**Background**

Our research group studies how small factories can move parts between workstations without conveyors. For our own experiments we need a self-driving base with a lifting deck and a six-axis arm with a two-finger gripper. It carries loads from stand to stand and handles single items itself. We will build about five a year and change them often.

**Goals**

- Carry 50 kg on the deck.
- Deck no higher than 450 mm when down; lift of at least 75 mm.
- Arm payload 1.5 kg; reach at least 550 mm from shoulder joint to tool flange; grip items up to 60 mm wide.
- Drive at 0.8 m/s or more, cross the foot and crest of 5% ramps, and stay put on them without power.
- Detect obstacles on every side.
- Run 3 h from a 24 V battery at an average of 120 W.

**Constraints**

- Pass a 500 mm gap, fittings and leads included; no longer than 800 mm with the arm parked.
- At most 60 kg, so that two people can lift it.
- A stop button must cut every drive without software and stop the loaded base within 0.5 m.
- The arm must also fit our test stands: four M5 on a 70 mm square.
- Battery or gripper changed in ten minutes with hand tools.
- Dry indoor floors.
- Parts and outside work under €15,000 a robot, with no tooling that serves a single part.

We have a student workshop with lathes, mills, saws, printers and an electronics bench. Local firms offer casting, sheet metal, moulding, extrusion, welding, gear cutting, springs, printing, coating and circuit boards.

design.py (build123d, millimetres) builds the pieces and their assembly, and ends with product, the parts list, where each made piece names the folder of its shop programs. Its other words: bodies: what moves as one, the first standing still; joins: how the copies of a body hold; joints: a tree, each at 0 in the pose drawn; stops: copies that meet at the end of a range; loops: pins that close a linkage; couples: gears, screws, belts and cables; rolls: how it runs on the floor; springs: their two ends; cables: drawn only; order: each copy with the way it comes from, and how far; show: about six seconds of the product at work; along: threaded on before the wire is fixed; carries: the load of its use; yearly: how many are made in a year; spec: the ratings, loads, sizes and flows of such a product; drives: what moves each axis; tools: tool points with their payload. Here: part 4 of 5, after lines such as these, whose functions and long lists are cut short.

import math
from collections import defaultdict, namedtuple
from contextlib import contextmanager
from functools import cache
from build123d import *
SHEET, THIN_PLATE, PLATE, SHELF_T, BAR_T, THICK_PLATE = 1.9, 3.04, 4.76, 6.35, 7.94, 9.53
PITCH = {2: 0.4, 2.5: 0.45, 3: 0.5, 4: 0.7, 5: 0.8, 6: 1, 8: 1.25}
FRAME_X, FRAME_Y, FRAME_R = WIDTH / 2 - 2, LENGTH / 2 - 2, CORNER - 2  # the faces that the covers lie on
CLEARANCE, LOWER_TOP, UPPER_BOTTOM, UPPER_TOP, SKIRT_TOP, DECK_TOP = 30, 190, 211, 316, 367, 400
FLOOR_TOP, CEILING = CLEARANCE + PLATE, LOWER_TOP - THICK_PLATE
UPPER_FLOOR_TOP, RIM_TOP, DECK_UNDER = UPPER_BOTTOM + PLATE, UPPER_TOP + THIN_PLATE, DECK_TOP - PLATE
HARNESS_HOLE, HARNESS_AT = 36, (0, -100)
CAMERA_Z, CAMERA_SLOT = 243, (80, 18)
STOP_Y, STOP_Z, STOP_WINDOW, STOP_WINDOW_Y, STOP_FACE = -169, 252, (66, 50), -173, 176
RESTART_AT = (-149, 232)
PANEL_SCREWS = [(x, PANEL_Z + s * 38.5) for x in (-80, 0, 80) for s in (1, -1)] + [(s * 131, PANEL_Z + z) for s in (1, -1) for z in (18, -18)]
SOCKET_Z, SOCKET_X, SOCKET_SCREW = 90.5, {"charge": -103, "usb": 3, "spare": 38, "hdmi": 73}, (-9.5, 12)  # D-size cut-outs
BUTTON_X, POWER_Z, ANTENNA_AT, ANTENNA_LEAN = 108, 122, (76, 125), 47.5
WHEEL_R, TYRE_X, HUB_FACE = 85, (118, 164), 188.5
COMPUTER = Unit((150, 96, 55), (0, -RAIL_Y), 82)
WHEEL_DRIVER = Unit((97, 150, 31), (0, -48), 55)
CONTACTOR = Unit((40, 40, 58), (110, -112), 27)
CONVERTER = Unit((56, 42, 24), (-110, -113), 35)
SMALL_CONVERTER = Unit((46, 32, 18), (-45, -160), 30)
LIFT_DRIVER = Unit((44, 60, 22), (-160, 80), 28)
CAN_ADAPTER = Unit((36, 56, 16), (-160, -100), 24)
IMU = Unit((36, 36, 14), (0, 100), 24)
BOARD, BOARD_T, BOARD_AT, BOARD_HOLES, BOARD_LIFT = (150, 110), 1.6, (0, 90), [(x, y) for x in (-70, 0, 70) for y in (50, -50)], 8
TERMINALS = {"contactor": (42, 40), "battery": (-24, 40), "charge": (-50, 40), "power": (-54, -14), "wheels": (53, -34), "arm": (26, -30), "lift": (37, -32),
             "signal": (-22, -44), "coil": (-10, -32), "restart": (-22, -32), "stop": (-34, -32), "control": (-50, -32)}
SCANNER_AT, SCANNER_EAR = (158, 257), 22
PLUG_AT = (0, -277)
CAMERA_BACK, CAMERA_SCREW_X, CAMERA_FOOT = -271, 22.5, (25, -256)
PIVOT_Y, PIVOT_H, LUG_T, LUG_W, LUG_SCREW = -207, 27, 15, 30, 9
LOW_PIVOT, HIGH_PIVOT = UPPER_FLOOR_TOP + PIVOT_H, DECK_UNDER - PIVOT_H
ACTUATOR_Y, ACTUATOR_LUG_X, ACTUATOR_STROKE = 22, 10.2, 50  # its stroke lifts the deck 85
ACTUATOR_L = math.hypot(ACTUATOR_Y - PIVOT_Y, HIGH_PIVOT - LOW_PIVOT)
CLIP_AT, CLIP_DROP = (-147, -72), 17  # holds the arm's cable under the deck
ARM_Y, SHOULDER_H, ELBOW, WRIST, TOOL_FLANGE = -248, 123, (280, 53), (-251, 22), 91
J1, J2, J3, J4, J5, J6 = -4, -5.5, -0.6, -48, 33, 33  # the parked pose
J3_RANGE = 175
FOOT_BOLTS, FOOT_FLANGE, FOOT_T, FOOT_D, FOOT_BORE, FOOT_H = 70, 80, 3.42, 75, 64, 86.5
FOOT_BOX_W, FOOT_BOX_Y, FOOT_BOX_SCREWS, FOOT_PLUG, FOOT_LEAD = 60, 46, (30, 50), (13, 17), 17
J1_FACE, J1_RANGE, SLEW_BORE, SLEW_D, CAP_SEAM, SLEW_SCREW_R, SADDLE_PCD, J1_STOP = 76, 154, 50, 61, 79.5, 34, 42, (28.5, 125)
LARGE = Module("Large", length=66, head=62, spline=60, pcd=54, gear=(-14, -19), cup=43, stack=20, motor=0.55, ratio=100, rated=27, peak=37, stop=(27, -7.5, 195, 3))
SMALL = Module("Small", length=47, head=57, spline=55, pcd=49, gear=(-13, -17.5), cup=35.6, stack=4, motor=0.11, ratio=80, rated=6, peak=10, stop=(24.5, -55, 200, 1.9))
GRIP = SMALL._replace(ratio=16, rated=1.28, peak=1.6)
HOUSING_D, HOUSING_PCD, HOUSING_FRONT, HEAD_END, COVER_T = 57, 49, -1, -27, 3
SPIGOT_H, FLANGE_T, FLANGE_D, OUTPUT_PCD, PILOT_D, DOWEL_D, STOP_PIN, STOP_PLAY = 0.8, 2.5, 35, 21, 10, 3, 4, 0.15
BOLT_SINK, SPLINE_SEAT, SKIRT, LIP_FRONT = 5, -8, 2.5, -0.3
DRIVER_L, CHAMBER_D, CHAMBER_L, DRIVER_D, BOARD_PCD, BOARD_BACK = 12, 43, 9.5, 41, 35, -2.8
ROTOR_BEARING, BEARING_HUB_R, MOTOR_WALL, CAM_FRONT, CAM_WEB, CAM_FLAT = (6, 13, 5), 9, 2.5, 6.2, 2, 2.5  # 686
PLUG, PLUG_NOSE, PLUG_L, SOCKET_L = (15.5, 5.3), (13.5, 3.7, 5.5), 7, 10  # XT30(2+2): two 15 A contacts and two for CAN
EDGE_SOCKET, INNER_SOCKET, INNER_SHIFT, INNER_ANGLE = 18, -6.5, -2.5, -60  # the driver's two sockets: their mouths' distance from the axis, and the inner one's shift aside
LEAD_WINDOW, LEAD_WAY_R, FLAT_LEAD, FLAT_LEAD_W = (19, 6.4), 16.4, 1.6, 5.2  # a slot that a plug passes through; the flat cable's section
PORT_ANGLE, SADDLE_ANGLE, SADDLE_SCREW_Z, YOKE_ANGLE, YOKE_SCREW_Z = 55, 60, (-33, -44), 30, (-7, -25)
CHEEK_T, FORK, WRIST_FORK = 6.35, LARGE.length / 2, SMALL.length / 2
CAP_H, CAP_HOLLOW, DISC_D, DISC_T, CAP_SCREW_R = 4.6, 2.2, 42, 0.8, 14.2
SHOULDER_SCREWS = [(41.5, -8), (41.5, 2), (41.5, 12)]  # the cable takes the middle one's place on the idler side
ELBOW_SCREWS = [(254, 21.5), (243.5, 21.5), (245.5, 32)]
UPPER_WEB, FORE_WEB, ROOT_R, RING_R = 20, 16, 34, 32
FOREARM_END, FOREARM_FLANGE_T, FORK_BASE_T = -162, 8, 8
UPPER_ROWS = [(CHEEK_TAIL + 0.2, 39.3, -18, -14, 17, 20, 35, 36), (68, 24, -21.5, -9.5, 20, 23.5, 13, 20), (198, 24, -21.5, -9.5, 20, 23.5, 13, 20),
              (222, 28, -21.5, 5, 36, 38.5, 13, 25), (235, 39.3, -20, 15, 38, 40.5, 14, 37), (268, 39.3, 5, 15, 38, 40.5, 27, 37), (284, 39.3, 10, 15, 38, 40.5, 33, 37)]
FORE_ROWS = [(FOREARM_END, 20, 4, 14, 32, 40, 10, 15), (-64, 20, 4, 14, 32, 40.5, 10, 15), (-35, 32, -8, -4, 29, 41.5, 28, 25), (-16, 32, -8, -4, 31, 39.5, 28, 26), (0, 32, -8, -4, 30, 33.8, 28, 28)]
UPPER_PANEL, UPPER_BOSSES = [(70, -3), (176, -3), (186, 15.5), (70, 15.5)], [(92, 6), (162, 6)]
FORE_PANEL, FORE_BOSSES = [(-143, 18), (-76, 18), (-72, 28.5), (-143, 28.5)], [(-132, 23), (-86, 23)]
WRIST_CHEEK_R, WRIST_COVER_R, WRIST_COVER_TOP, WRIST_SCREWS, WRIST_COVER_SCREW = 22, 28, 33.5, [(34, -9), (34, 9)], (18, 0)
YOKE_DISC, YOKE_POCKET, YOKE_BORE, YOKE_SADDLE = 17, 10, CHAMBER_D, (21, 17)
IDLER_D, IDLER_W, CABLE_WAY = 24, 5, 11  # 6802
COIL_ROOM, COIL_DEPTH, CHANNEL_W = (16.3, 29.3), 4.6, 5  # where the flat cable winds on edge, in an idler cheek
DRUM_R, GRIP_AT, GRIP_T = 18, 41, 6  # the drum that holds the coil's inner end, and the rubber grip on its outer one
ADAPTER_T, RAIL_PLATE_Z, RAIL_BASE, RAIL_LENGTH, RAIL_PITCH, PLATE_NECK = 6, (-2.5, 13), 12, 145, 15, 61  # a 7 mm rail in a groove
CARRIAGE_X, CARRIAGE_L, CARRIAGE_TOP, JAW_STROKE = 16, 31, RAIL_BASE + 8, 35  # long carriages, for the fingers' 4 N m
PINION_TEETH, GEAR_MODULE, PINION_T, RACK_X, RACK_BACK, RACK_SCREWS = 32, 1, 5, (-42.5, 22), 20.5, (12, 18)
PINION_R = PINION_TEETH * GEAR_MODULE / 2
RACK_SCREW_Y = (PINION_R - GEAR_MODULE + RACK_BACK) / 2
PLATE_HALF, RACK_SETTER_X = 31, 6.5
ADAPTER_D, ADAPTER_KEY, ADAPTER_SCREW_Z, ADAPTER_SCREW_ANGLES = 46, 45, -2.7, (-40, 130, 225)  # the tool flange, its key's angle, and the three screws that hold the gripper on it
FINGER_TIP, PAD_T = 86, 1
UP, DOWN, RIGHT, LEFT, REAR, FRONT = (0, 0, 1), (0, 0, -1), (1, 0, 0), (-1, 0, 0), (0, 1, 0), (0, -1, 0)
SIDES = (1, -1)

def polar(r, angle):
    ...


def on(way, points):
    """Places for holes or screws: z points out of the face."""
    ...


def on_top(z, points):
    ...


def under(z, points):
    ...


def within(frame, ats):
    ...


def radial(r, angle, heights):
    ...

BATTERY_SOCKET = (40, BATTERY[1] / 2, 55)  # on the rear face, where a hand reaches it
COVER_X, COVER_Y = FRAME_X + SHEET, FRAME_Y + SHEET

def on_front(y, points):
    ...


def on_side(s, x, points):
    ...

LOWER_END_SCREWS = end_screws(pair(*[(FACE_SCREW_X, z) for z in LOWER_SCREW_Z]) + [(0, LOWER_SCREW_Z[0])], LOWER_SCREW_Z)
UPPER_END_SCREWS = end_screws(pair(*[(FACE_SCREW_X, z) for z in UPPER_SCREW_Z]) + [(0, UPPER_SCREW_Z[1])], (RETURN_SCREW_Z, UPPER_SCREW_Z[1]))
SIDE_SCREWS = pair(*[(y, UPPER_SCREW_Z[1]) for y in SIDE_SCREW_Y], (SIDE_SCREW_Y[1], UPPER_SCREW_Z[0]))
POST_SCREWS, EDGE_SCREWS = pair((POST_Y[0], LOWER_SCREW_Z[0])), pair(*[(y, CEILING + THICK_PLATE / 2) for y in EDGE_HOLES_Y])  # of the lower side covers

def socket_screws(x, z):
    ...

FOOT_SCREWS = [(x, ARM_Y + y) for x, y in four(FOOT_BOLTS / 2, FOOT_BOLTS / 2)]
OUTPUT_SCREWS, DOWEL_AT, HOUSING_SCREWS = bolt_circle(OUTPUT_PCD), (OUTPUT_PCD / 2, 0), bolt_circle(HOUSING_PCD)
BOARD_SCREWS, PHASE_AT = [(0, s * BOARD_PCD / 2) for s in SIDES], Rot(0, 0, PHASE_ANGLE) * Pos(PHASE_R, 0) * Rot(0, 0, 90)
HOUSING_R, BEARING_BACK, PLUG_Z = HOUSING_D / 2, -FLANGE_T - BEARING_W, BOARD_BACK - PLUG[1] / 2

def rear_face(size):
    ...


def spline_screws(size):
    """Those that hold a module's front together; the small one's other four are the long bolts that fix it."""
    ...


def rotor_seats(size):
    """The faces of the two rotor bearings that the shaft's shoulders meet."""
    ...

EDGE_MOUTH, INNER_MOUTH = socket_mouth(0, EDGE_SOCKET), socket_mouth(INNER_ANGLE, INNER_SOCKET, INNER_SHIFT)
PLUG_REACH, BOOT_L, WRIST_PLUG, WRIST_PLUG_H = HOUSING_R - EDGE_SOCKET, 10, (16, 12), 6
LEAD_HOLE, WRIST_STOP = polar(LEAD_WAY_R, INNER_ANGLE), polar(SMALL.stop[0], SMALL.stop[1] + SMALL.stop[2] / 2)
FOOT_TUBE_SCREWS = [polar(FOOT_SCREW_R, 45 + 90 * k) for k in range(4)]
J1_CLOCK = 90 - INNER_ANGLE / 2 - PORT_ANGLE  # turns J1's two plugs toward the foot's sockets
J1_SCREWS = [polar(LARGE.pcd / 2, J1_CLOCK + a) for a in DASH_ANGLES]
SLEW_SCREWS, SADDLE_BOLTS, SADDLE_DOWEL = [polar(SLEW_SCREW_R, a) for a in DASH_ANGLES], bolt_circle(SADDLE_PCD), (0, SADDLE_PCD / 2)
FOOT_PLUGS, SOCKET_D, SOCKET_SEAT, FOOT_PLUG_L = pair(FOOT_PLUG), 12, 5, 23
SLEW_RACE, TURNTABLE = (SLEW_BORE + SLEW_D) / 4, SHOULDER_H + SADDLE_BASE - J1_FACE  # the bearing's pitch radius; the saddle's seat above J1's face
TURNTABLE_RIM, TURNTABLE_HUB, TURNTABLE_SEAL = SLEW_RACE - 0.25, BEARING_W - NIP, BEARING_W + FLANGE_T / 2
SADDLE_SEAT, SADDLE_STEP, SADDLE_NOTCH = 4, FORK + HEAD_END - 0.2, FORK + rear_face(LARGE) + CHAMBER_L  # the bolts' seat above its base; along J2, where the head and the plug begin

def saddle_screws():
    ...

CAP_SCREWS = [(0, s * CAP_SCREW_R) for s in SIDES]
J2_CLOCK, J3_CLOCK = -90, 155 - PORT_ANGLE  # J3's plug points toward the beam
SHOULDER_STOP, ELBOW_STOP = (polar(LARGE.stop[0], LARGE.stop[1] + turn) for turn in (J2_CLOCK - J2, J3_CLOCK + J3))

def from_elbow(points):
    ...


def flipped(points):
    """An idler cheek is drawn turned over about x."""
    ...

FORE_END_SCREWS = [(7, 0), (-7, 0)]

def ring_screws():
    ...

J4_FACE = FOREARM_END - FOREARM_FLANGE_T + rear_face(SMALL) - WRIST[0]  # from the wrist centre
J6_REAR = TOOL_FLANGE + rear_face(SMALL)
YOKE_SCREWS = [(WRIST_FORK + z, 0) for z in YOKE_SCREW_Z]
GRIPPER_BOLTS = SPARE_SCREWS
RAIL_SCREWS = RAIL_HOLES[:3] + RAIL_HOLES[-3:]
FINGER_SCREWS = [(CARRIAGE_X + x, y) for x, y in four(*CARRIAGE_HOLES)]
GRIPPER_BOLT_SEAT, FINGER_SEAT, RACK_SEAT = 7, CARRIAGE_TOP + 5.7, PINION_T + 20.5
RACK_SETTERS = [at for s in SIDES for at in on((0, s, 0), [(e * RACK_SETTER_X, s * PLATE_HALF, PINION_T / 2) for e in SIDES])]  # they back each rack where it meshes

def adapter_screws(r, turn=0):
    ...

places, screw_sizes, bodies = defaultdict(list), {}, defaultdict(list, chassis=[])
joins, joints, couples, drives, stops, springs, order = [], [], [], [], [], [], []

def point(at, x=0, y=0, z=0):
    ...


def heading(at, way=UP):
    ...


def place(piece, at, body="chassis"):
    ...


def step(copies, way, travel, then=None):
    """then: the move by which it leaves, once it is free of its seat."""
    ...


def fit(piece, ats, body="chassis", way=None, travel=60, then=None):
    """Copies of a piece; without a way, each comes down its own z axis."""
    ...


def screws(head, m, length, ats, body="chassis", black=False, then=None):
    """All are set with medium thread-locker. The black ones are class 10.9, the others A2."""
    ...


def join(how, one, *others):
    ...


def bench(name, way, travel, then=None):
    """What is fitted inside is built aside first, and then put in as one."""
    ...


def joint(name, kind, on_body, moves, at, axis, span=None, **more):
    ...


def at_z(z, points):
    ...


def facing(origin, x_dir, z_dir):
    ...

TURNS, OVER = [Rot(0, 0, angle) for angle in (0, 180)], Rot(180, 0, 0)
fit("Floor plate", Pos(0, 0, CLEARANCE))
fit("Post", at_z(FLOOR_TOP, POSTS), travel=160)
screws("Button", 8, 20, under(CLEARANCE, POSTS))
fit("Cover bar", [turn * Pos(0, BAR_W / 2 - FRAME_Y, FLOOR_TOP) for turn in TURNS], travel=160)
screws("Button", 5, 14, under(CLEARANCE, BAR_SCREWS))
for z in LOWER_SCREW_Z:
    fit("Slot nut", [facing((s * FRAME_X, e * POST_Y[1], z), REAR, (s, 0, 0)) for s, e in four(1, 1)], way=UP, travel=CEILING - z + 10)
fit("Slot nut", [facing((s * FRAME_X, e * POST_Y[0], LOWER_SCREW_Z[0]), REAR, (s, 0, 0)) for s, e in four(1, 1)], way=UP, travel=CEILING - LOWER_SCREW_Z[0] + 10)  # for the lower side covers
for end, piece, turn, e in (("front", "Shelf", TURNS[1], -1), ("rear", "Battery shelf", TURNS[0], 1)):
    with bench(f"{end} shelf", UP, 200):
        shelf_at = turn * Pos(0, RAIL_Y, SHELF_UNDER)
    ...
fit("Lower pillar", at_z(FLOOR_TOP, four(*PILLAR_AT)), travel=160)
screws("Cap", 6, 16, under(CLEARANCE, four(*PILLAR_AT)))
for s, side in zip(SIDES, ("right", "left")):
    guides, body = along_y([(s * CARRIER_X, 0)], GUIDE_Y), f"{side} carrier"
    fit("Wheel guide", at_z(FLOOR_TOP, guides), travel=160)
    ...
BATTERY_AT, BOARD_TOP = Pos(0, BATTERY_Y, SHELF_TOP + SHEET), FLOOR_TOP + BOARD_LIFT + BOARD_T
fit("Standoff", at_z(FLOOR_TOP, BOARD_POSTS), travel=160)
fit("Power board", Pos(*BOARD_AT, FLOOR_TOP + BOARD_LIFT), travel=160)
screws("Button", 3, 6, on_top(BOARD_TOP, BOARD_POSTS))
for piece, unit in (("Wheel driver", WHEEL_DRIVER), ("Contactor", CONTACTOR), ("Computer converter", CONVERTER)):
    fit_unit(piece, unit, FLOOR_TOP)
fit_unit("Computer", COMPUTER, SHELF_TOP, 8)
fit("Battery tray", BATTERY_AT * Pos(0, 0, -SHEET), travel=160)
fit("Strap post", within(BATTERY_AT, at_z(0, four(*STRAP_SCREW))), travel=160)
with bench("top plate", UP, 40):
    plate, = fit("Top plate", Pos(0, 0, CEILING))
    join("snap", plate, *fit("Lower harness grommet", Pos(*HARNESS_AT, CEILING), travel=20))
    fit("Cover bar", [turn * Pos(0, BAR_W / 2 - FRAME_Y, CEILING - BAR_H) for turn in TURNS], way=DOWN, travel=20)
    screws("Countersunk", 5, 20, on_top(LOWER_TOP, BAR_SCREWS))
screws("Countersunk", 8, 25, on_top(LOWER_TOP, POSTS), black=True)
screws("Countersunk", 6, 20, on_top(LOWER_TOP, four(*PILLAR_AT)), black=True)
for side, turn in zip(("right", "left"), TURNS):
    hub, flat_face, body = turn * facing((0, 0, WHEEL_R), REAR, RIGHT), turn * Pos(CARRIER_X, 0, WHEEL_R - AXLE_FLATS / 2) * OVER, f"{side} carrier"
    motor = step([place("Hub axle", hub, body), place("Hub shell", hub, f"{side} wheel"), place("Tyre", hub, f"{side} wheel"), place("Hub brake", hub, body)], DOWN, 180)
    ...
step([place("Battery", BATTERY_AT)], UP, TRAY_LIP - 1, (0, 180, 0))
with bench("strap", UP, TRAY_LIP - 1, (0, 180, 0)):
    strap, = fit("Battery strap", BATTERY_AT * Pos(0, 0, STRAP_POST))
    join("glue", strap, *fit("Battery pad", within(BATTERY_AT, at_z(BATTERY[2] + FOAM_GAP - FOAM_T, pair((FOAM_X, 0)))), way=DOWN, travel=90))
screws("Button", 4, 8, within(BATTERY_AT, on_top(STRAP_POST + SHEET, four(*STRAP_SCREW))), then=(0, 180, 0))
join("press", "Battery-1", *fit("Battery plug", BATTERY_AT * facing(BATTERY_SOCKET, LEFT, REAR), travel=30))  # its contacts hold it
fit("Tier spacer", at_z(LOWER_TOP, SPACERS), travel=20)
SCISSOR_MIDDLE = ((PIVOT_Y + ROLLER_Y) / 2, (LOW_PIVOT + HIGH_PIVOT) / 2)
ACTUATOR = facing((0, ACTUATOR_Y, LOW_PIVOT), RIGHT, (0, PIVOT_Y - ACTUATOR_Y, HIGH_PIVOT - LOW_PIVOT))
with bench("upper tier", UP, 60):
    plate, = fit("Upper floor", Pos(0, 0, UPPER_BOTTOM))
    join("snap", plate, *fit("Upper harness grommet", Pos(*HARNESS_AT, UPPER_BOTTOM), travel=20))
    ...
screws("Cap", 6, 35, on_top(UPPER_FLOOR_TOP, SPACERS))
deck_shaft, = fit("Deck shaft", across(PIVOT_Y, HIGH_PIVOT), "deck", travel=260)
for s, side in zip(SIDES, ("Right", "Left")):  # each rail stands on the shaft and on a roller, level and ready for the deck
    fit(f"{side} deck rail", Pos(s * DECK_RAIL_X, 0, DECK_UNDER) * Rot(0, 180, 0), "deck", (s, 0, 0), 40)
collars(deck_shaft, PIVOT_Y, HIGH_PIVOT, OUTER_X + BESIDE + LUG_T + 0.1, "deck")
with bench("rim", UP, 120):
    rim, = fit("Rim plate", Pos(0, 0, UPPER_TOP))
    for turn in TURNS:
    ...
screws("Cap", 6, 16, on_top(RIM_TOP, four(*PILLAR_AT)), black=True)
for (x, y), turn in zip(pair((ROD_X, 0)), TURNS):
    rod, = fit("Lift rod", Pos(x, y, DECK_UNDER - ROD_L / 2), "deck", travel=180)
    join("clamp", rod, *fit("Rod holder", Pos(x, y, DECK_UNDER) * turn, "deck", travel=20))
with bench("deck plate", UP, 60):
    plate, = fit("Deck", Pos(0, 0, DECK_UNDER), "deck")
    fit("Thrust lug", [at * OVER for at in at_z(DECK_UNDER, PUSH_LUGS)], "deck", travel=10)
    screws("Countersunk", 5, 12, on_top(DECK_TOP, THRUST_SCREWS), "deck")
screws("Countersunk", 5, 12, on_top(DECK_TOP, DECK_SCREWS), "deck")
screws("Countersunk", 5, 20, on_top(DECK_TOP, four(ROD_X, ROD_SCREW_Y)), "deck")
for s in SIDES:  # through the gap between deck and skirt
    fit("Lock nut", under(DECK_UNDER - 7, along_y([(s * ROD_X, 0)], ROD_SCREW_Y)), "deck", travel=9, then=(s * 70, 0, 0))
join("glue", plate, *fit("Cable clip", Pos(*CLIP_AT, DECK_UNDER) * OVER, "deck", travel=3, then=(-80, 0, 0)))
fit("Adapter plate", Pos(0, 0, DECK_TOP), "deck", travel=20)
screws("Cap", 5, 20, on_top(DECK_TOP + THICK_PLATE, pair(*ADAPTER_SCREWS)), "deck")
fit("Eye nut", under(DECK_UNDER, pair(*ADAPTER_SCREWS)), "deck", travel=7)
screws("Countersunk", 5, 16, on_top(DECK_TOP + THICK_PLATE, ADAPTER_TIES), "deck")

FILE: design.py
joint("lift", "slide", "actuator", "actuator rod", point(ACTUATOR, z=ACTUATOR_L - 60), heading(ACTUATOR), [0, ACTUATOR_STROKE])
drives.append({"joint": "lift", "by": actuator, "rated": 1500, "peak": 2000, "speed": 8, "brake": True})  # no brake as such: its lead screw locks itself
loops = [{"between": ["inner arms", "outer arms"], "at": [0, *SCISSOR_MIDDLE], "axis": RIGHT},
         {"between": ["actuator rod", "deck"], "at": [0, PIVOT_Y, HIGH_PIVOT], "axis": RIGHT}]

# The arm's frames: in the three big links x lies along the beam, y is up and z is the joints' axis
ARM = Pos(0, ARM_Y, DECK_TOP + THICK_PLATE)
SHOULDER = ARM * Pos(0, 0, SHOULDER_H) * Rot(0, 0, J1) * facing((0, 0, 0), REAR, RIGHT)
UPPER_ARM = SHOULDER * Rot(0, 0, J2)
FOREARM = UPPER_ARM * Pos(*ELBOW) * Rot(0, 0, J3)
WRIST_FRAME = FOREARM * Pos(*WRIST) * Rot(J4, 0, 0)
HAND = WRIST_FRAME * Rot(0, 0, J5)
TOOL = HAND * Rot(J6, 0, 0) * facing((-TOOL_FLANGE, 0, 0), REAR, LEFT)
GRIPPER = TOOL * Pos(0, 0, ADAPTER_T - rear_face(SMALL))
# Each module's frame, and the frame of its output
MODULES = {"J1": (ARM * Pos(0, 0, J1_FACE) * Rot(0, 0, J1_CLOCK), SHOULDER * Pos(0, J1_FACE - SHOULDER_H) * Rot(-90, 0, 0)),
           "J2": (SHOULDER * Pos(0, 0, FORK) * Rot(0, 0, J2_CLOCK), UPPER_ARM * Pos(0, 0, FORK)),
           "J3": (FOREARM * Pos(0, 0, FORK) * Rot(0, 0, J3_CLOCK), UPPER_ARM * Pos(*ELBOW, FORK)),
           "J4": (FOREARM * facing((WRIST[0] + J4_FACE, WRIST[1], 0), REAR, LEFT), WRIST_FRAME * facing((J4_FACE, 0, 0), REAR, LEFT)),
           "J5": (HAND * OVER * Pos(0, 0, WRIST_FORK) * Rot(0, 0, 180 - YOKE_ANGLE), WRIST_FRAME * OVER * Pos(0, 0, WRIST_FORK)),
           "J6": (HAND * facing((-TOOL_FLANGE, 0, 0), REAR, LEFT), TOOL),
           "grip": (GRIPPER * Rot(0, 0, ADAPTER_KEY), GRIPPER)}
driver_frames = {}
PORTS = {"J1": PORT_ANGLE, "J2": PORT_ANGLE, "J3": PORT_ANGLE, "J4": 0, "J5": YOKE_ANGLE - INNER_ANGLE, "J6": 90, "grip": 0}  # where each driver's edge socket points
UNFOLDED = {"J3": -150}  # with the elbow shut the hand would meet the shoulder or the foot, so the elbow opens first


def joint_module(name, size, case, output, speed, span, way, travel, sense=1, carried=False, idler=False):
    """case, output: the bodies on its two sides. carried: the housing rides on the link that moves. sense: the joint's axis, along or against the module's z."""
    (at, out), kind, spin = MODULES[name], size.name, f"{name} rotor"
    front, back = heading(at), heading(at, DOWN)
    gear = ("Gripper ring gear", "Gripper planet carrier", "Gripper sun gear") if size == GRIP else (f"{kind} circular spline", f"{kind} flexspline", f"{kind} wave generator")
    rear = at * Pos(0, 0, rear_face(size)) * Rot(0, 0, PORTS[name])
    chamber, seats = rear * Pos(0, 0, CHAMBER_L), rotor_seats(size)
    with bench(f"{name} module", way, travel):
        housing, = fit(f"{kind} motor housing", at, case)
        stator_copy, = fit(f"{kind} stator", at, case, back, 35)
        join("glue", housing, stator_copy)  # retaining compound, as for the rotor and its magnet
        motor_plug, = fit("Motor plug", chamber * PHASE_AT, case, back, 15)
        join("glue", stator_copy, motor_plug)  # potted with the windings
        with bench(f"{name} rotor set", back, size.length):
            shaft_copy, = fit(f"{kind} rotor shaft", at, spin)
            rotor_copy, = fit(f"{kind} rotor", at, spin, back, 35)
            for seat in (at * Pos(0, 0, seats[0]), at * Pos(0, 0, seats[1]) * OVER):
                join("press", shaft_copy, step([place("Rotor bearing inner", seat, spin), place("Rotor bearing outer", seat, case)], heading(seat), 16)[0])
            join("glue", shaft_copy, rotor_copy, *fit("Encoder magnet", chamber, spin, back, 5))
        with bench(f"{name} driver housing", back, 20):
            fit("Gripper base" if size == GRIP else "Driver housing", rear, case)
            fit("Wave washer", chamber * Pos(0, 0, 1), case, travel=10)
        driver, = fit("Joint driver", chamber, case, back, 20)
        join("press", motor_plug, driver)
        driver_frames[name] = case, chamber, driver
        screws("Cap", 2, 6, within(chamber, under(BOARD_BACK, BOARD_SCREWS)), case)
        if name != "grip":
            inner = chamber * INNER_MOUTH
            join("press", driver, *fit("Inner plug", inner, case, travel=PLUG_NOSE[2] + 0.3, then=[12 * v for v in back]))  # its split contacts hold it, as with every plug of the drivers
        _, cup, cam = step([place(gear[0], at, case), place(gear[1], out, output), place(gear[2], at, spin)], front, 20)
        screws("Button", 3, 6, within(at, on_top(size.gear[1] + CAM_FRONT, [(0, 0)])), spin)
        join("press", cup, *fit("Dowel", out * Pos(*DOWEL_AT, -FLANGE_T - 3), output, travel=10))
        if name == "J1":
            screws("Cap", 3, 16, within(rear, under(0, HOUSING_SCREWS)), case)
        else:
            fit(f"{kind} bearing spacer", at, case, travel=15)
            step([place("Output bearing outer", at, case), place("Output bearing inner", at, output)], front, 12)
            fit(f"{kind} bearing housing", at, case, travel=25)
            screws("Cap", 3, 16, within(at, on_top(SPLINE_SEAT if size == LARGE else HOUSING_FRONT - BOLT_SINK, spline_screws(size))), case, black=True)  # tightened crosswise while the motor turns slowly
            with bench(f"{name} output", front, 15):
                fit("Output flange", out, output)
                fit("Output seal", out * Pos(0, 0, -FLANGE_T / 2), output, travel=8)
        if size != LARGE and not idler:  # only J5 is screwed to the yoke: in the others, short set screws on thread sealant shut those two holes
            for holder, hole in zip((last("Small bearing housing"), housing), within(at, radial(HOUSING_R - 0.1, YOKE_ANGLE, YOKE_SCREW_Z))):
                join("glue", holder, *fit("Hole plug", hole, case, travel=10))
        if idler:
            lid, = fit("Idler cover", rear * Rot(0, 0, 45 * (size == SMALL)), case, back, 10)
            if size == LARGE:
                screws("Countersunk", 3, 20, within(rear, under(-COVER_T, HOUSING_SCREWS)), case)
                join("glue", lid, *fit("Cable drum", rear, case, back, 12))
            else:
                screws("Cap", 3, 40, housing_bolts(at), case)
            seat = at * Pos(0, 0, -size.length) * OVER
            race, _ = step([place("Idler bearing inner", seat, case), place("Idler bearing outer", seat, output)], back, 10)
            join("glue", lid, race)  # the outer ring slips in its cheek, so that the cheek comes off
    axis = [sense * v for v in front]
    joint(name, "hinge", *((output, case) if carried else (case, output)), point(at, z=-5 + 7.5 * (name == "J1")), axis, span, **({"after": UNFOLDED} if name in ("J2", "J4", "J5") else {}))
    joint(spin, "hinge", case, spin, point(at, z=size.gear[1]), axis)
    couples.append({"follows": spin, "drive": name, "ratio": size.ratio if carried or size == GRIP else -size.ratio, "between": [cam, cup], "unit": True})
    drives.append({"joint": name, "by": [stator_copy, rotor_copy], "rated": size.rated, "peak": size.peak, "speed": speed})  # no brake: without power it sinks against its shorted motors


def plug_in(name, piece, travel=25, then=None):
    case, chamber, driver = driver_frames[name]
    join("press", driver, *fit(piece, chamber * EDGE_MOUTH, case, travel=travel, then=then))


def housing_bolts(at):
    return within(at, on_top(HOUSING_FRONT - BOLT_SINK, HOUSING_SCREWS))


def output_screws(name, depth, body):
    screws("Countersunk", 4, 16, within(MODULES[name][1], on_top(depth, OUTPUT_SCREWS)), body, black=True)


def stop_pin(holder, name, spot, size, body):
    """Pressed into the link on a module's output; it runs in the slot in the module's face."""
    tip = HOUSING_FRONT - size.stop[3] + 0.2
    pin, = fit("Stop pin" if size == LARGE else "Wrist stop pin", MODULES[name][1] * Pos(*spot, tip), body, heading(MODULES[name][1], DOWN), 15)
    join("press", holder, pin)
    return pin


def stop_ends(name, pin, slotted, *ends):
    stops.extend({"joint": name, "at": at, "between": [pin, slotted]} for at in ends)


def last(piece):
    return f"{piece}-{len(places[piece])}"


def fit_shells(link, frame, rows, bosses, length, body):
    face = min(row[1] for row in rows) - 1
    for s, side in zip(SIDES, ("Right", "Left")):
        way = heading(frame, (0, 0, s))
        shell, = fit(f"{side} {link.lower()} shell", frame, body, way, 45)
        screws("Countersunk", 3, length, within(frame, on((0, 0, s), [(x, y, s * face) for x, y in bosses])), body)
        join("glue", shell, *fit(f"{link} panel", frame * Pos(0, 0, face if s > 0 else -face - DISC_T), body, way, 20))  # adhesive tape: it peels off to reach the screws


def fit_idler(piece, frame, points, m, length, body):
    fit(piece, frame, body, travel=15)
    screws("Countersunk", m, length, within(frame, on_top(CHEEK_T, points)), body)


# Foot and shoulder
TURNTABLE_AT, FOOT_SOCKETS = MODULES["J1"][1], within(ARM, on(REAR, [(x, FOOT_BOX_Y, z) for x, z in FOOT_PLUGS]))
J1_ENDS, J4_ENDS, J6_ENDS = ([s * reach - parked for s in (-1, 1)] for reach, parked in ((J1_RANGE, J1), (SMALL.stop[2] / 2, J4), (SMALL.stop[2] / 2, J6)))
with bench("foot", UP, 20):
    foot, = fit("Foot", ARM, "deck")
    joint_module("J1", LARGE, "deck", "shoulder", 180, J1_ENDS, DOWN, 100)
    screws("Cap", 3, 16, within(ARM, on_top(J1_FACE + SPLINE_SEAT, J1_SCREWS)), "deck", black=True)
    plug_in("J1", "Inner plug", PLUG_NOSE[2] + 0.3, (0, 0, -30))
    hub, = fit("Turntable hub", TURNTABLE_AT, "shoulder", travel=15)
    screws("Countersunk", 4, 12, within(TURNTABLE_AT, on_top(TURNTABLE_HUB, OUTPUT_SCREWS)), "shoulder", black=True)
    join("press", hub, *fit("Long dowel", TURNTABLE_AT * Pos(*SADDLE_DOWEL, TURNTABLE - 13), "shoulder", travel=15))
    step([place("Slewing bearing outer", ARM * Pos(0, 0, J1_FACE), "deck"), place("Slewing bearing inner", TURNTABLE_AT, "shoulder")], UP, 20)
    with bench("turntable", UP, 15):
        fit("Turntable flange", TURNTABLE_AT, "shoulder")
        fit("Turntable seal", TURNTABLE_AT * Pos(0, 0, TURNTABLE_SEAL), "shoulder", travel=10)
    foot_cap, = fit("Foot cap", ARM, "deck", travel=15)
    screws("Countersunk", 2.5, 12, within(ARM, on_top(FOOT_H, SLEW_SCREWS)), "deck", black=True)
    join("press", foot, *fit("Foot grommet", within(ARM, on(REAR, [(x, FOOT_D / 2 - 2, z) for x, z in FOOT_PLUGS])), "deck", travel=12))
    with bench("foot box", REAR, 30):
        foot_box, = fit("Foot box", ARM, "deck")
        foot_sockets = fit("Foot socket", FOOT_SOCKETS, "deck", FRONT, 30)
        join("snap", foot_box, *foot_sockets)
    screws("Button", 3, 14, within(ARM, on(REAR, [(0, FOOT_BOX_Y, z) for z in FOOT_BOX_SCREWS])), "deck", black=True)
    fit("Foot flange", ARM, "deck", DOWN, 20)
    screws("Countersunk", 3, 10, within(ARM, under(0, FOOT_TUBE_SCREWS)), "deck")
screws("Cap", 5, 12, on_top(DECK_TOP + THICK_PLATE + FOOT_T, FOOT_SCREWS), "deck")
for socket_copy, at in zip(foot_sockets, FOOT_SOCKETS):
    join("press", socket_copy, *fit("Foot plug", at, "deck", travel=10))
with bench("saddle", UP, 20):
    saddle, = fit("Shoulder saddle", SHOULDER, "shoulder")
    pin, = fit("Stop pin", TURNTABLE_AT * Pos(*polar(*J1_STOP), TURNTABLE - 3.8), "shoulder", DOWN, 15)
    join("press", saddle, pin)
stop_ends("J1", pin, foot_cap, *J1_ENDS)
screws("Button", 4, 20, within(TURNTABLE_AT, on_top(TURNTABLE + SADDLE_SEAT, SADDLE_BOLTS)), "shoulder", black=True)
joint_module("J2", LARGE, "shoulder", "upper arm", 195, [0, LARGE.stop[2]], UP, 40, idler=True)
screws("Countersunk", 4, 12, within(SHOULDER, saddle_screws()), "shoulder", black=True)
plug_in("J2", "Edge plug")

# Upper arm and forearm
ACROSS_ARM, BEHIND_ARM = heading(SHOULDER), heading(SHOULDER, DOWN)
SHOULDER_IDLER, ELBOW_IDLER = UPPER_ARM * Pos(0, 0, -FORK) * OVER, UPPER_ARM * Pos(*ELBOW, -FORK) * OVER
rest_pins = {}
with bench("upper arm", ACROSS_ARM, 90):
    spar, = fit("Upper spar", UPPER_ARM, "upper arm")
    for piece, name, points, spot in (("Shoulder cheek", "J2", SHOULDER_SCREWS, SHOULDER_STOP), ("Elbow cheek", "J3", from_elbow(ELBOW_SCREWS), ELBOW_STOP)):
        join("press", spar, *fit("Cheek sleeve", within(MODULES[name][1], at_z(0, points[::2])), "upper arm", travel=10))
        channel = Vector(*points[1]).normalized()
        grip_at = facing(channel * GRIP_AT + Vector(0, 0, CABLE_WAY - 2 * FORK), channel.rotate(Axis.Z, -90), channel)
        join("glue", spar, *fit("Cable grip", MODULES[name][1] * grip_at, "upper arm", BEHIND_ARM, 15))
        plate, = fit(piece, MODULES[name][1], "upper arm", travel=15)
        screws("Countersunk", 4, 16, within(MODULES[name][1], on_top(CHEEK_T, points)), "upper arm", black=True)
        rest_pins[name] = stop_pin(plate, name, spot, LARGE, "upper arm")
stop_ends("J2", rest_pins["J2"], last("Large bearing housing"), 0, LARGE.stop[2])
output_screws("J2", CHEEK_T, "upper arm")
fit_idler("Shoulder idler cheek", SHOULDER_IDLER, flipped(SHOULDER_SCREWS[::2]), 4, 16, "upper arm")

with bench("forearm", BEHIND_ARM, 7, (0, 0, 150)):
    fit("Fore spar", FOREARM, "forearm")
    joint_module("J3", LARGE, "forearm", "upper arm", 180, [-J3_RANGE, 0], ACROSS_ARM, 60, carried=True, idler=True)
    stop_ends("J3", rest_pins["J3"], last("Large bearing housing"), 0)
    screws("Countersunk", 4, 10, within(FOREARM, [at * Pos(0, 0, 0.4) for at in ring_screws()]), "forearm")
    plug_in("J3", "Edge plug")
    J4_REAR = MODULES["J4"][0] * Pos(0, 0, rear_face(SMALL))
    flange, = fit("Forearm flange", J4_REAR, "forearm", travel=15)
    join("press", flange, *fit("Flange grommet", J4_REAR, "forearm", travel=12))
    screws("Countersunk", 4, 16, within(J4_REAR, on_top(SPIGOT_H, FORE_END_SCREWS)), "forearm")
    joint_module("J4", SMALL, "forearm", "wrist fork", 225, J4_ENDS, heading(J4_REAR), 15, sense=-1)
    screws("Cap", 3, 45, housing_bolts(MODULES["J4"][0]), "forearm")
    plug_in("J4", "Wrist plug")
    fit_shells("Fore", FOREARM, FORE_ROWS, FORE_BOSSES, 16, "forearm")
    with bench("fork base", heading(J4_REAR), 15):
        base, = fit("Fork base", MODULES["J4"][1], "wrist fork")
        stop_ends("J4", stop_pin(base, "J4", WRIST_STOP, SMALL, "wrist fork"), last("Small bearing housing"), *J4_ENDS)
        join("press", base, *fit("Wrist sleeve", within(MODULES["J5"][1], at_z(0, WRIST_SCREWS)), "wrist fork", travel=10))
    output_screws("J4", FORK_BASE_T, "wrist fork")
    fit("Wrist cheek", MODULES["J5"][1], "wrist fork", travel=15)
    screws("Countersunk", 3, 16, within(MODULES["J5"][1], on_top(CHEEK_T, WRIST_SCREWS)), "wrist fork")

    # Wrist and gripper
    with bench("hand", heading(WRIST_FRAME), 70):
        YOKE = HAND * facing((-J6_REAR, 0, 0), DOWN, LEFT)
        fit("Wrist yoke", YOKE, "wrist")
        joint_module("J5", SMALL, "wrist", "wrist fork", 225, [-75 - J5, 75 - J5], heading(YOKE, DOWN), 20, sense=-1, carried=True, idler=True)
        screws("Button", 4, 16, within(YOKE, on_top(-YOKE_POCKET, YOKE_SCREWS)), "wrist")
        plug_in("J5", "Edge plug")
        joint_module("J6", SMALL, "wrist", "gripper", 225, J6_ENDS, heading(YOKE), 15, sense=-1)
        screws("Cap", 3, 45, housing_bolts(MODULES["J6"][0]), "wrist")
        plug_in("J6", "Wrist plug")
        with bench("gripper adapter", heading(TOOL), 15):
            adapter, = fit("Gripper adapter", TOOL * Pos(0, 0, ADAPTER_T), "gripper")
            stop_ends("J6", stop_pin(adapter, "J6", WRIST_STOP, SMALL, "gripper"), last("Small bearing housing"), *J6_ENDS)
        output_screws("J6", ADAPTER_T, "gripper")
        PINION_TURN = math.degrees(JAW_STROKE / PINION_R)
        with bench("gripper", heading(TOOL), 15):  # built and tried as a unit
            joint_module("grip", GRIP, "gripper", "pinion", 225, [0, round(PINION_TURN, 1)], heading(TOOL), 15, sense=-1)
            pinion, = fit("Pinion", GRIPPER, "pinion", travel=15)
            screws("Button", 4, 12, within(GRIPPER, on_top(PINION_T, OUTPUT_SCREWS)), "pinion")
            JAWS = {"upper finger": GRIPPER * TURNS[0], "lower finger": GRIPPER * TURNS[1]}
            racks = [fit("Rack", at, body, travel=15)[0] for body, at in JAWS.items()]
            rail_plate, = fit("Rail plate", GRIPPER, "gripper", travel=20)
            screws("Cap", 3, 45, within(GRIPPER, on_top(GRIPPER_BOLT_SEAT, GRIPPER_BOLTS)), "gripper", black=True)
            setters = fit("Rack setter", [GRIPPER * at * Pos(0, 0, RACK_BACK + 10.05 - PLATE_HALF) for at in RACK_SETTERS], "gripper", travel=12)
            join("glue", rail_plate, *setters)  # thread-locker keeps them 0.05 off the racks' backs
            _, *carriages = step([place("Finger rail", GRIPPER * Pos(0, 0, RAIL_BASE), "gripper")] + [place("Finger carriage", at * Pos(CARRIAGE_X, 0, RAIL_BASE), body) for body, at in JAWS.items()], heading(GRIPPER), 20)
            screws("Cap", 2, 6, within(GRIPPER, on_top(RAIL_BASE + 2.5, RAIL_SCREWS)), "gripper", black=True)
            for (body, at), rack, carriage in zip(JAWS.items(), racks, carriages):
                with bench(body, heading(at), 90):
                    finger, = fit("Finger", at, body)
                    join("glue", finger, *fit("Finger pad", at * facing((0, 0, FINGER_TIP - 0.5), DOWN, RIGHT), body, heading(at, LEFT), 10))
                fit("Finger washer", within(at, at_z(FINGER_SEAT, FINGER_SCREWS)), body, travel=70)
                screws("Cap", 2, 8, within(at, on_top(FINGER_SEAT + 0.3, FINGER_SCREWS)), body)
                screws("Cap", 2.5, 25, within(at, on_top(RACK_SEAT, [(x, RACK_SCREW_Y) for x in RACK_SCREWS])), body, black=True)
                joint(body, "slide", "gripper", body, point(at, CARRIAGE_X, 0, RAIL_BASE + 3), heading(at, RIGHT))
                couples.append({"follows": body, "drive": "grip", "ratio": round(JAW_STROKE / PINION_TURN, 5), "between": [rack, pinion]})
        screws("Countersunk", 2.5, 10, within(TOOL * Pos(0, 0, ADAPTER_T), adapter_screws(HOUSING_R - 0.1)), "gripper")
        plug_in("grip", "Wrist plug")
    output_screws("J5", CHEEK_T, "wrist fork")
    WRIST_IDLER = WRIST_FRAME * Pos(0, 0, WRIST_FORK)
    fit_idler("Wrist idler cheek", WRIST_IDLER, WRIST_SCREWS, 3, 16, "wrist fork")
    for at in (MODULES["J5"][1], WRIST_IDLER):
        fit("Wrist cover", at, "wrist fork", travel=15)
        screws("Button", 3, 8, within(at, on_top(WRIST_COVER_TOP - WRIST_FORK - 1.2, [WRIST_COVER_SCREW])), "wrist fork")
output_screws("J3", CHEEK_T, "upper arm")
fit_idler("Elbow idler cheek", ELBOW_IDLER, flipped(from_elbow(ELBOW_SCREWS[::2])), 4, 16, "upper arm")
fit_shells("Upper", UPPER_ARM, UPPER_ROWS, UPPER_BOSSES, 20, "upper arm")
for piece, at in (("Right shoulder cap", MODULES["J2"][1]), ("Left shoulder cap", SHOULDER_IDLER), ("Right elbow cap", MODULES["J3"][1]), ("Left elbow cap", ELBOW_IDLER)):
    cap, = fit(piece, at * Pos(0, 0, CHEEK_T), "upper arm", travel=10)
    screws("Countersunk", 2.5, 8, within(at, on_top(CHEEK_T + CAP_H - DISC_T, CAP_SCREWS)), "upper arm")
    join("glue", cap, *fit("Cap disc", at * Pos(0, 0, CHEEK_T + CAP_H - DISC_T), "upper arm", travel=10))  # on tape as well

# Connector panel and covers
PANEL = facing((0, -FRAME_Y, 0), RIGHT, FRONT)
with bench("front", FRONT, 90):
    plate, = fit("Connector panel", PANEL)
    join("press", plate, *fit("Panel nut", within(PANEL, under(-SHEET, PANEL_SCREWS)), travel=10))
    for piece, key in (("Charge socket", "charge"), ("USB socket", "usb"), ("HDMI socket", "hdmi")):
        fit(piece, PANEL * Pos(SOCKET_X[key], SOCKET_Z), way=REAR, travel=35)
        screws("Button", 3, 6, within(PANEL, on_top(0, socket_screws(SOCKET_X[key], SOCKET_Z))))
        if key != "charge":
            join("press", f"{piece}-1", *fit(f"{key.upper()} plug", facing((SOCKET_X[key], 28 - FRAME_Y, SOCKET_Z), LEFT, REAR), travel=15))  # the socket's springs hold it
    for piece, z in (("Power button", POWER_Z), ("Start button", SOCKET_Z)):
        fit(piece, PANEL * Pos(BUTTON_X, z), travel=40)
        fit(f"{piece} nut", PANEL * Pos(BUTTON_X, z, -SHEET) * OVER, travel=40)
    fit("Antenna jack", PANEL * Pos(*ANTENNA_AT), way=REAR, travel=35)
    fit("Antenna nut", PANEL * Pos(*ANTENNA_AT), travel=15)
    fit("Lower front cover", Pos(), way=FRONT, travel=80)
    screws("Button", 3, 6, on_front(-COVER_Y, PANEL_SCREWS))
fit("Upper front cover", Pos(), way=FRONT, travel=80)
fit("Lower rear cover", TURNS[1], way=REAR, travel=80)
fit("Upper rear cover", TURNS[1], way=REAR, travel=80)
fit("Right side cover", facing((FRAME_X, 0, 0), REAR, RIGHT), travel=20)
fit("Left side cover", facing((-COVER_X, 0, 0), REAR, RIGHT), way=LEFT, travel=20)
fit("Lower side cover", [turn * facing((FRAME_X, 0, 0), REAR, RIGHT) for turn in TURNS], travel=20)
screws("Button", 4, 8, [at for s in SIDES for at in on_side(s, COVER_X, EDGE_SCREWS)])
screws("Button", 5, 10, [turn * at for turn in TURNS for at in LOWER_END_SCREWS + UPPER_END_SCREWS] + [at for s in SIDES for at in on_side(s, COVER_X, SIDE_SCREWS + POST_SCREWS)])
join("press", "HDMI socket-1", *fit("Display plug", PANEL * Pos(SOCKET_X["hdmi"], SOCKET_Z), travel=20))  # the socket's springs hold it
fit("Antenna", PANEL * Pos(*ANTENNA_AT) * Rot(0, 0, ANTENNA_LEAN), travel=20)


# ---------------------------------------------------------------- cables
cables = []


def cable(d, *stations, finish="black rubber", bend=None):
    """Runs straight from station to station, with a round bend at each. A station is a point on the chassis, or (body, point)."""
    carriers = [s[0] if len(s) == 2 else "chassis" for s in stations]
    points = [Vector(*(s[1] if len(s) == 2 else s)) for s in stations]
    legs = [b - a for a, b in zip(points, points[1:])]
    ways = [leg.normalized() for leg in legs]
    wanted = [0] + [math.tan(math.radians(a.get_angle(b)) / 2) for a, b in zip(ways, ways[1:])] + [0]
    radii = [leg.length / max(a + b, 1e-6) for leg, a, b in zip(legs, wanted, wanted[1:])]
    marks = [(carriers[0], points[0], ways[0])]
    for k in range(1, len(legs)):
        back = wanted[k] * min(radii[k - 1], radii[k], bend or d * (3.4 if carriers[k] == "chassis" or d < 3 else 8))
        marks += [(carriers[k], points[k] - ways[k - 1] * back, ways[k - 1]), (carriers[k], points[k] + ways[k] * back, ways[k])]
    marks.append((carriers[-1], points[-1], ways[-1]))
    marks = [mark for mark, after in zip(marks, marks[1:]) if (mark[1] - after[1]).length > 0.3] + marks[-1:]
    cables.append({"d": d, "finish": finish, "through": [[body, [round(v, 2) for v in p], [round(v, 3) for v in way]] for body, p, way in marks]})


def riser(terminal, z, pin=0):
    """Straight up from a plug on the power board."""
    x, y = BOARD_AT[0] + TERMINALS[terminal][0] + pin, BOARD_AT[1] + TERMINALS[terminal][1]
    return (x, y, BOARD_TOP), (x, y, z)


def harness(dx, dy, z0, z1):
    """Through the hole that joins the two tiers."""
    return [(HARNESS_AT[0] + dx, HARNESS_AT[1] + dy, z) for z in (z0, z1)]


def along(body, frame, *points):
    return [(body, point(frame, *p)) for p in points]


def at_driver(name, *points):
    return along(*driver_frames[name][:2], *points)


def from_socket(name, angle, *radii):
    """Stations in line with one of a driver's two sockets."""
    return at_driver(name, *[(*polar(r, angle), PLUG_Z) for r in radii])


RED, RUN, XT90, XT60, XT30 = "#b3261e plastic", UPPER_FLOOR_TOP + 10, 5.5, 3.6, 2.5
STUD_Z, DRIVER_TOP, CONVERTER_TOP = FLOOR_TOP + CONTACTOR.size[2] + 8, FLOOR_TOP + WHEEL_DRIVER.size[2], FLOOR_TOP + CONVERTER.size[2]
COMPUTER_FRONT, COMPUTER_REAR = (COMPUTER.at[1] - s * COMPUTER.size[1] / 2 for s in SIDES)
HUB_SIDE, HUB_FRONT, HUB_REAR = CAN_ADAPTER.at[0] + CAN_ADAPTER.size[0] / 2, *(CAN_ADAPTER.at[1] - s * CAN_ADAPTER.size[1] / 2 for s in SIDES)
LIFT_SIDE = LIFT_DRIVER.at[0] + LIFT_DRIVER.size[0] / 2

# Rails
#   24 V battery  LiFePO4 pack, 25.6 V 60 A, through the 50 A main fuse on the power board; 46 A with every drive at its peak; charged from the XLR socket through 10 A
#   24 V control  from the battery rail through a 7.5 A fuse and the power button: both converters and the stop loop
#   24 V drives   from the battery rail through the contactor: wheel driver (30 A fuse), lift driver (5 A fuse) and the arm's rail
#   24 V arm      from the drives' rail through a 10 A fuse and the power board's arm relay, whose coil lies beside the contactor's
#   19 V 5 A      computer converter, for the computer;  5 V 3 A  sensor converter, for the hub, the scanners and the inertial sensor
# Loads and signals
#   hub motors with their encoders (15 A peak each) and brakes (0.5 A each): wheel driver and its two brake outputs, one 6 mm cable through each axle
#   actuator and its limit switches (3 A): lift driver, 4 mm cable
#   J1 to J6 and gripper motors (limited to 10 A in all): each module's own driver, whose encoder goes on counting the rotor's turns from its backup cell when the rail is off
#   each motor's three phases: a 15 A plug on its stator, which stands in its driver's socket
#   24 V and CAN run from driver to driver in 2 x 0.75 + 2 x 0.14 mm2, with an XT30(2+2) plug at each end: round outside, and flat (5.2 x 1.6) inside
#   stop button: breaks the coils of the contactor and the arm's relay, which cuts all ten drives at once, with no software in the way. The wheels' spring brakes close,
#   the lift stands, and the relay shorts the arm's rail, so that its motors brake their joints. A lead tells the CAN adapter; the restart button and a holding relay close the loop again
#   scanners and inertial sensor: USB to the hub;  camera, hub, start button, antenna and panel sockets: computer;  the three kinds of driver: CAN adapter
for s, finish, z in ((1, RED, 160), (-1, "black rubber", 160)):  # over the pack to its plug at the rear
    x, y, plug_z = point(BATTERY_AT, BATTERY_SOCKET[0] + s * XT90, BATTERY_SOCKET[1] + 6, BATTERY_SOCKET[2] + 17)
    cable(5, *riser("battery", z, s * XT60), (x, y - 50, z), (x, y, z), (x, y, plug_z), finish=finish)
for s, z in ((1, 140), (-1, 130)):
    x, y = CONTACTOR.at[0] + s * 10, CONTACTOR.at[1]
    cable(5, *riser("contactor", z, s * XT60), (62 + s * 4, -75 + s * 4, z), (x, y, z), (x, y, STUD_Z), finish=RED)
cable(3, *riser("coil", 105), (66, -60, 105), (66, CONTACTOR.at[1], 75), (CONTACTOR.at[0] - CONTACTOR.size[0] / 2, CONTACTOR.at[1], 75))
cable(5, *riser("wheels", 88), (15, 18, 88), (15, 18, DRIVER_TOP), finish=RED)
for s, side in zip(SIDES, ("right", "left")):
    cable(6, (f"{side} carrier", (s * 140, 0, WHEEL_R)), (f"{side} carrier", (s * 72, 0, WHEEL_R)), (s * 52, -8, WHEEL_R + 6), (s * 34, -34, WHEEL_R + 6), (s * 34, -34, DRIVER_TOP))
cable(5, *riser("charge", 135), (-62, 75, 135), (-62, -150, 135), (SOCKET_X["charge"], -215, SOCKET_Z), (SOCKET_X["charge"], 28 - FRAME_Y, SOCKET_Z))
cable(4, *riser("power", 150), (40, -60, 150), (BUTTON_X, -170, 150), (BUTTON_X, -230, POWER_Z), (BUTTON_X, 32 - FRAME_Y, POWER_Z))
cable(4, *riser("control", 75), (-68, 20, 75), (-68, -75, 75), (-92, -102, 75), (-92, -102, CONVERTER_TOP), finish=RED)
cable(4, (-115, -115, CONVERTER_TOP), (-115, -115, 95), (-55, -115, 95), (-55, COMPUTER_REAR, 95))
for d, key, x in ((4, "usb", 20), (5, "hdmi", 45)):  # from the right-angle plugs behind the panel, with slack enough to take the cover off
    foot = SOCKET_X[key], 34 - FRAME_Y
    cable(d, (*foot, SOCKET_Z + 13), (*foot, 138), (x, -190, 138), (x, COMPUTER_REAR + 36, 122), (x, COMPUTER_REAR + 36, 80), (x, COMPUTER_REAR, 80))
cable(3, (BUTTON_X, 32 - FRAME_Y, SOCKET_Z), (BUTTON_X, -240, SOCKET_Z), (92, -225, 75), (COMPUTER.size[0] / 2, -225, 75))
cable(2, (ANTENNA_AT[0], 12 - FRAME_Y, ANTENNA_AT[1]), (ANTENNA_AT[0], -274, ANTENNA_AT[1]), (45, -274, 112), (45, -255, 103), (45, COMPUTER_FRONT, 103))

# From tier to tier
cable(3, *riser("stop", 155), *harness(9, -9, 155, RUN), (105, STOP_Y, RUN), (125, STOP_Y, STOP_Z), (STOP_FACE - 28, STOP_Y, STOP_Z))
cable(3, *riser("restart", 160), *harness(13, -2, 160, RUN), (115, RESTART_AT[0], RUN), (135, *RESTART_AT), (STOP_FACE - 16, *RESTART_AT))
cable(4, *riser("lift", 165), *harness(-5, 11, 165, RUN + 3), (-105, 60, RUN + 3), (LIFT_SIDE, 60, RUN + 3), finish=RED)
cable(4, (-20, COMPUTER_REAR, 100), (-20, -118, 100), (-10, -104, 125), (-10, -104, RUN), (HUB_SIDE, -104, RUN))
cable(3, (-12, -95, DRIVER_TOP), (-12, -95, RUN), (HUB_SIDE, -90, RUN))
cable(3, (-100, -126, CONVERTER_TOP), (-100, -126, 168), *harness(-6, -12, 168, RUN), (-30, -130, RUN), (-30, SMALL_CONVERTER.at[1] + SMALL_CONVERTER.size[1] / 2, RUN), finish=RED)
cable(3, (-60, SMALL_CONVERTER.at[1] + SMALL_CONVERTER.size[1] / 2, RUN), (-60, -122, RUN), (HUB_SIDE, -122, RUN), finish=RED)
cable(3, *riser("signal", 170), *harness(3, 12, 170, RUN + 3), (-60, -80, RUN + 3), (HUB_SIDE, -80, RUN + 3))
cable(4, (1, COMPUTER_REAR, 100), *harness(1, -12, 100, RUN + 2), (39, -180, RUN + 2), (39, -232, RUN + 2), (39, -252, CAMERA_Z), (39, CAMERA_BACK, CAMERA_Z))
for s, finish in zip(SIDES, (RED, "black rubber")):  # the arm's supply, by way of the service plug in the slot
    x, y, z = s * XT30, PLUG_AT[1], UPPER_FLOOR_TOP + 7
    cable(2.5, *riser("arm", 150, x), *harness(4 + x, 1, 150, 200), (88 + x, -215, 200), (72, y + 6 - 8 * s, 201 - 2 * (s < 0)), (30, y - 2 * s, LOWER_TOP + 1.5), (x, y, LOWER_TOP + 1.5), (x, y, UPPER_FLOOR_TOP - 13), finish=finish)
    cable(2.5, (-5.2, y + s * 1.4, z), (-70, y + s * 1.4, z), (-138 + x, -205, z), (-150 + x, -160, z), (-150 + x, HUB_FRONT, z), finish=finish)

# Upper tier
cable(3, (-SCANNER_AT[0] - 6, HUB_FRONT, RUN), (-SCANNER_AT[0] - 6, 24 - SCANNER_AT[1], RUN))
cable(3, (-152, HUB_REAR, RUN - 4), (-152, -45, RUN - 4), (-115, -20, RUN - 4), (-115, 230, RUN - 4), (0, SCANNER_AT[1], RUN), (SCANNER_AT[0] - 25, SCANNER_AT[1], RUN))
cable(3, (-146, HUB_REAR, RUN), (-146, -58, RUN), (-50, IMU.at[1], RUN), (-IMU.size[0] / 2, IMU.at[1], RUN))
cable(3, (-172, HUB_REAR, RUN), (-172, LIFT_DRIVER.at[1] - LIFT_DRIVER.size[1] / 2, RUN))
cable(4, (LIFT_SIDE, 72, RUN + 6), (46, 72, RUN + 6), *along("actuator", ACTUATOR, (46, 0, -12), (46, 0, 23)))

# To the arm's foot, with a loop that the lift draws out; from its two sockets to J1's driver; and round the outside of J1
(FOOT_X, FOOT_Z), PLUG_END = FOOT_PLUG, FOOT_BOX_Y + FOOT_PLUG_L
INNER_END, EDGE_END, WRIST_END = INNER_SOCKET + PLUG_L, HOUSING_R + BOOT_L, HOUSING_R + WRIST_PLUG_H / 2 + 0.2
cable(6, (*CAN_ADAPTER.at, UPPER_FLOOR_TOP + CAN_ADAPTER.size[2]), (*CAN_ADAPTER.at, 265), (-135, -175, 265), (-135, -175, 315), ("deck", (-120, -78, 330)), *[("deck", (x, CLIP_AT[1], DECK_UNDER - CLIP_DROP)) for x in (-122, -143, -176, -206)],
      ("deck", (-206, -76, 416)), ("deck", (-140, -102, 430)), *along("deck", ARM, (-12, 172, 29), (-FOOT_X, 100, FOOT_Z), (-FOOT_X, PLUG_END, FOOT_Z)))
for x, start in ((-FOOT_X, from_socket("J1", 0, EDGE_SOCKET + PLUG_L, HOUSING_R)), (FOOT_X, from_socket("J1", INNER_ANGLE, INNER_END) + at_driver("J1", (*polar(18, INNER_ANGLE), -8.7), (*polar(HOUSING_R + 1.5, INNER_ANGLE), -8.7)))):
    cable(FLAT_LEAD, *start, *along("deck", ARM, (x, FOOT_BOX_Y - SOCKET_SEAT - 2, FOOT_Z)))
cable(6, *along("deck", ARM, (FOOT_X, PLUG_END, FOOT_Z), (FOOT_X, 82, FOOT_Z), (10, 108, 22), (3, 160, 26), (-6, 152, 78), (-14, 112, 87)), *from_socket("J2", 0, 60, EDGE_END))

# Along the arm. The flat cable leaves each big module through its idler cover, and winds on edge in the cheek: 2.3 turns when parked, 2.8 at the other end of the range.
# J2's coil is 373 long, between 356 wound solid and 390 lying on the wall; J3's is 383, between 361 and 405. That leaves about 40 degrees to spare at each end
COIL_Z = -FORK + (1 - COIL_DEPTH) / 2


def clock_spring(name, axis, clock, toward, sweep):
    """From a module's inner plug, round the drum and through the grip; clock: the module's angle in the upper arm; sweep: how far the joint winds it up."""
    first, leaves = clock + PORT_ANGLE + INNER_ANGLE, math.degrees(math.atan2(toward[1], toward[0]))
    turns = (leaves - first) % 360 / 360 + 2
    wound, count = turns + sweep / 360, round(12 * turns)
    length = math.pi * (wound * (DRUM_R + wound * FLAT_LEAD / 2) + turns * (COIL_ROOM[1] - turns * FLAT_LEAD / 2))
    start, end = DRUM_R + FLAT_LEAD / 2, COIL_ROOM[1] - FLAT_LEAD / 2
    lift = end - turns * FLAT_LEAD - start  # parked, it leaves the drum at once and its turns lie against the wall
    power = lift / (end - turns * FLAT_LEAD / 2 - length / (2 * math.pi * turns)) - 1
    spiral = [polar((end - turns * FLAT_LEAD * (1 - t) - lift * (1 - t) ** power) / math.cos(math.radians(15)), first + 360 * turns * t) for t in (k / count for k in range(1, count))]
    in_grip = -FORK + FLAT_LEAD_W / 2 + 0.7
    outward = [(*polar(r, leaves), z) for r, z in ((end, COIL_Z), (ROOT_R + 1, COIL_Z), (GRIP_AT, in_grip), (GRIP_AT + GRIP_T + 1, in_grip), (54, -FORK + CABLE_WAY / 2 + 1))]
    held = from_socket(name, INNER_ANGLE, INNER_END, start) + at_driver(name, (*polar(start, INNER_ANGLE), COIL_Z - FORK - rear_face(LARGE) - CHAMBER_L))
    return held + along("upper arm", UPPER_ARM * Pos(*axis), *[(x, y, COIL_Z) for x, y in spiral], *outward)


cable(FLAT_LEAD, *clock_spring("J2", (0, 0), J2_CLOCK - J2, SHOULDER_SCREWS[1], LARGE.stop[2]), *along("upper arm", UPPER_ARM, (72, -3, -15), (205, -3, -15), (224, 8, -20)),
      *clock_spring("J3", ELBOW, J3_CLOCK + J3, from_elbow(ELBOW_SCREWS)[1], J3_RANGE)[::-1], bend=30)
cable(FLAT_LEAD, *from_socket("J3", 0, EDGE_END, EDGE_END + 4), *along("forearm", FOREARM, (-64, 15, -12), (-90, 15, -12), (-102, 20, -10), (-120, WRIST[1], 12), (-124, 30.5, 13), (-146, 30.5, 14.5)),
      *at_driver("J4", (*LEAD_HOLE, -CHAMBER_L - FOREARM_FLANGE_T)), *from_socket("J4", INNER_ANGLE, LEAD_WAY_R, INNER_END))

# Over the wrist to J5, through the yoke to J6, and on to the gripper in a loop that lies close round the hand and rolls as J6 turns
cable(4, *at_driver("J4", (WRIST_END, 0, PLUG_Z + 5.5), (WRIST_END + 1, 0, PLUG_Z + 14)), ("wrist fork", (12, -243, 669)), ("wrist", (8, -263, 656)), *from_socket("J5", 0, EDGE_END + 13, EDGE_END), bend=60)
cable(FLAT_LEAD, *from_socket("J5", INNER_ANGLE, INNER_END, 13), *at_driver("J5", *[(*polar(r, INNER_ANGLE), 1.8 - CHAMBER_L) for r in (19, J6_REAR - 4.5)]),
      *along("wrist", YOKE, (-4, -17.5, -4.5)), *at_driver("J6", (*polar(LEAD_WAY_R + 1, INNER_ANGLE), -CHAMBER_L - 4.5)), *from_socket("J6", INNER_ANGLE, LEAD_WAY_R + 0.5, INNER_END))
LOOP_R = WRIST_END + 1
cable(4, *at_driver("J6", (WRIST_END, 0, PLUG_Z + 5.5), *[(*polar(LOOP_R, a), PLUG_Z + z) for a, z in ((0, 26), (22, 37), (44, 37), (64, 42))]),
      *at_driver("grip", *[(*polar(LOOP_R, a), PLUG_Z + z) for a, z in ((142, 7), (122, 12), (98, 10), (74, 6), (50, 2), (26, 0))], (WRIST_END, WRIST_PLUG[0] / 2, PLUG_Z)))

# ---------------------------------------------------------------- the product
AL, SHEET_AL, STEEL, SHAFTING = "aluminium 6061-T6", "aluminium 5052-H32", "steel C45", "hardened shaft steel"
WHITE, BLACK, GRAPHITE, GREY = "#e9e7df paint", "#1c1d1f paint", "#3a3d40 paint", "#85888a paint"


def made(material, finish, *names):
    return {name: {"folder": name.lower().replace(" ", "_"), "material": material, "finish": finish} for name in names}


def bought(what, material, finish, grams, threads=None):
    return {"bought": what, "material": material, "finish": finish, "grams": grams, **({"threads": threads} if threads else {})}


def tapped(m, points, z0, z1, pitch=None, male=False):
    return [{"male": male, "d": m, "pitch": pitch or PITCH[m], "from": [x, y, z0], "to": [x, y, z1]} for x, y in points]


def panel_part(name, what, finish, grams, m, pitch, length, nut_height, nut_grams):
    return {name: bought(what, "stainless steel 304", finish, grams, tapped(m, [(0, 0)], 0, -length, pitch, True)),
            f"{name} nut": bought(f"panel nut M{m}x{pitch}", "brass C360", "nickel", nut_grams, tapped(m, [(0, 0)], 0, nut_height, pitch))}
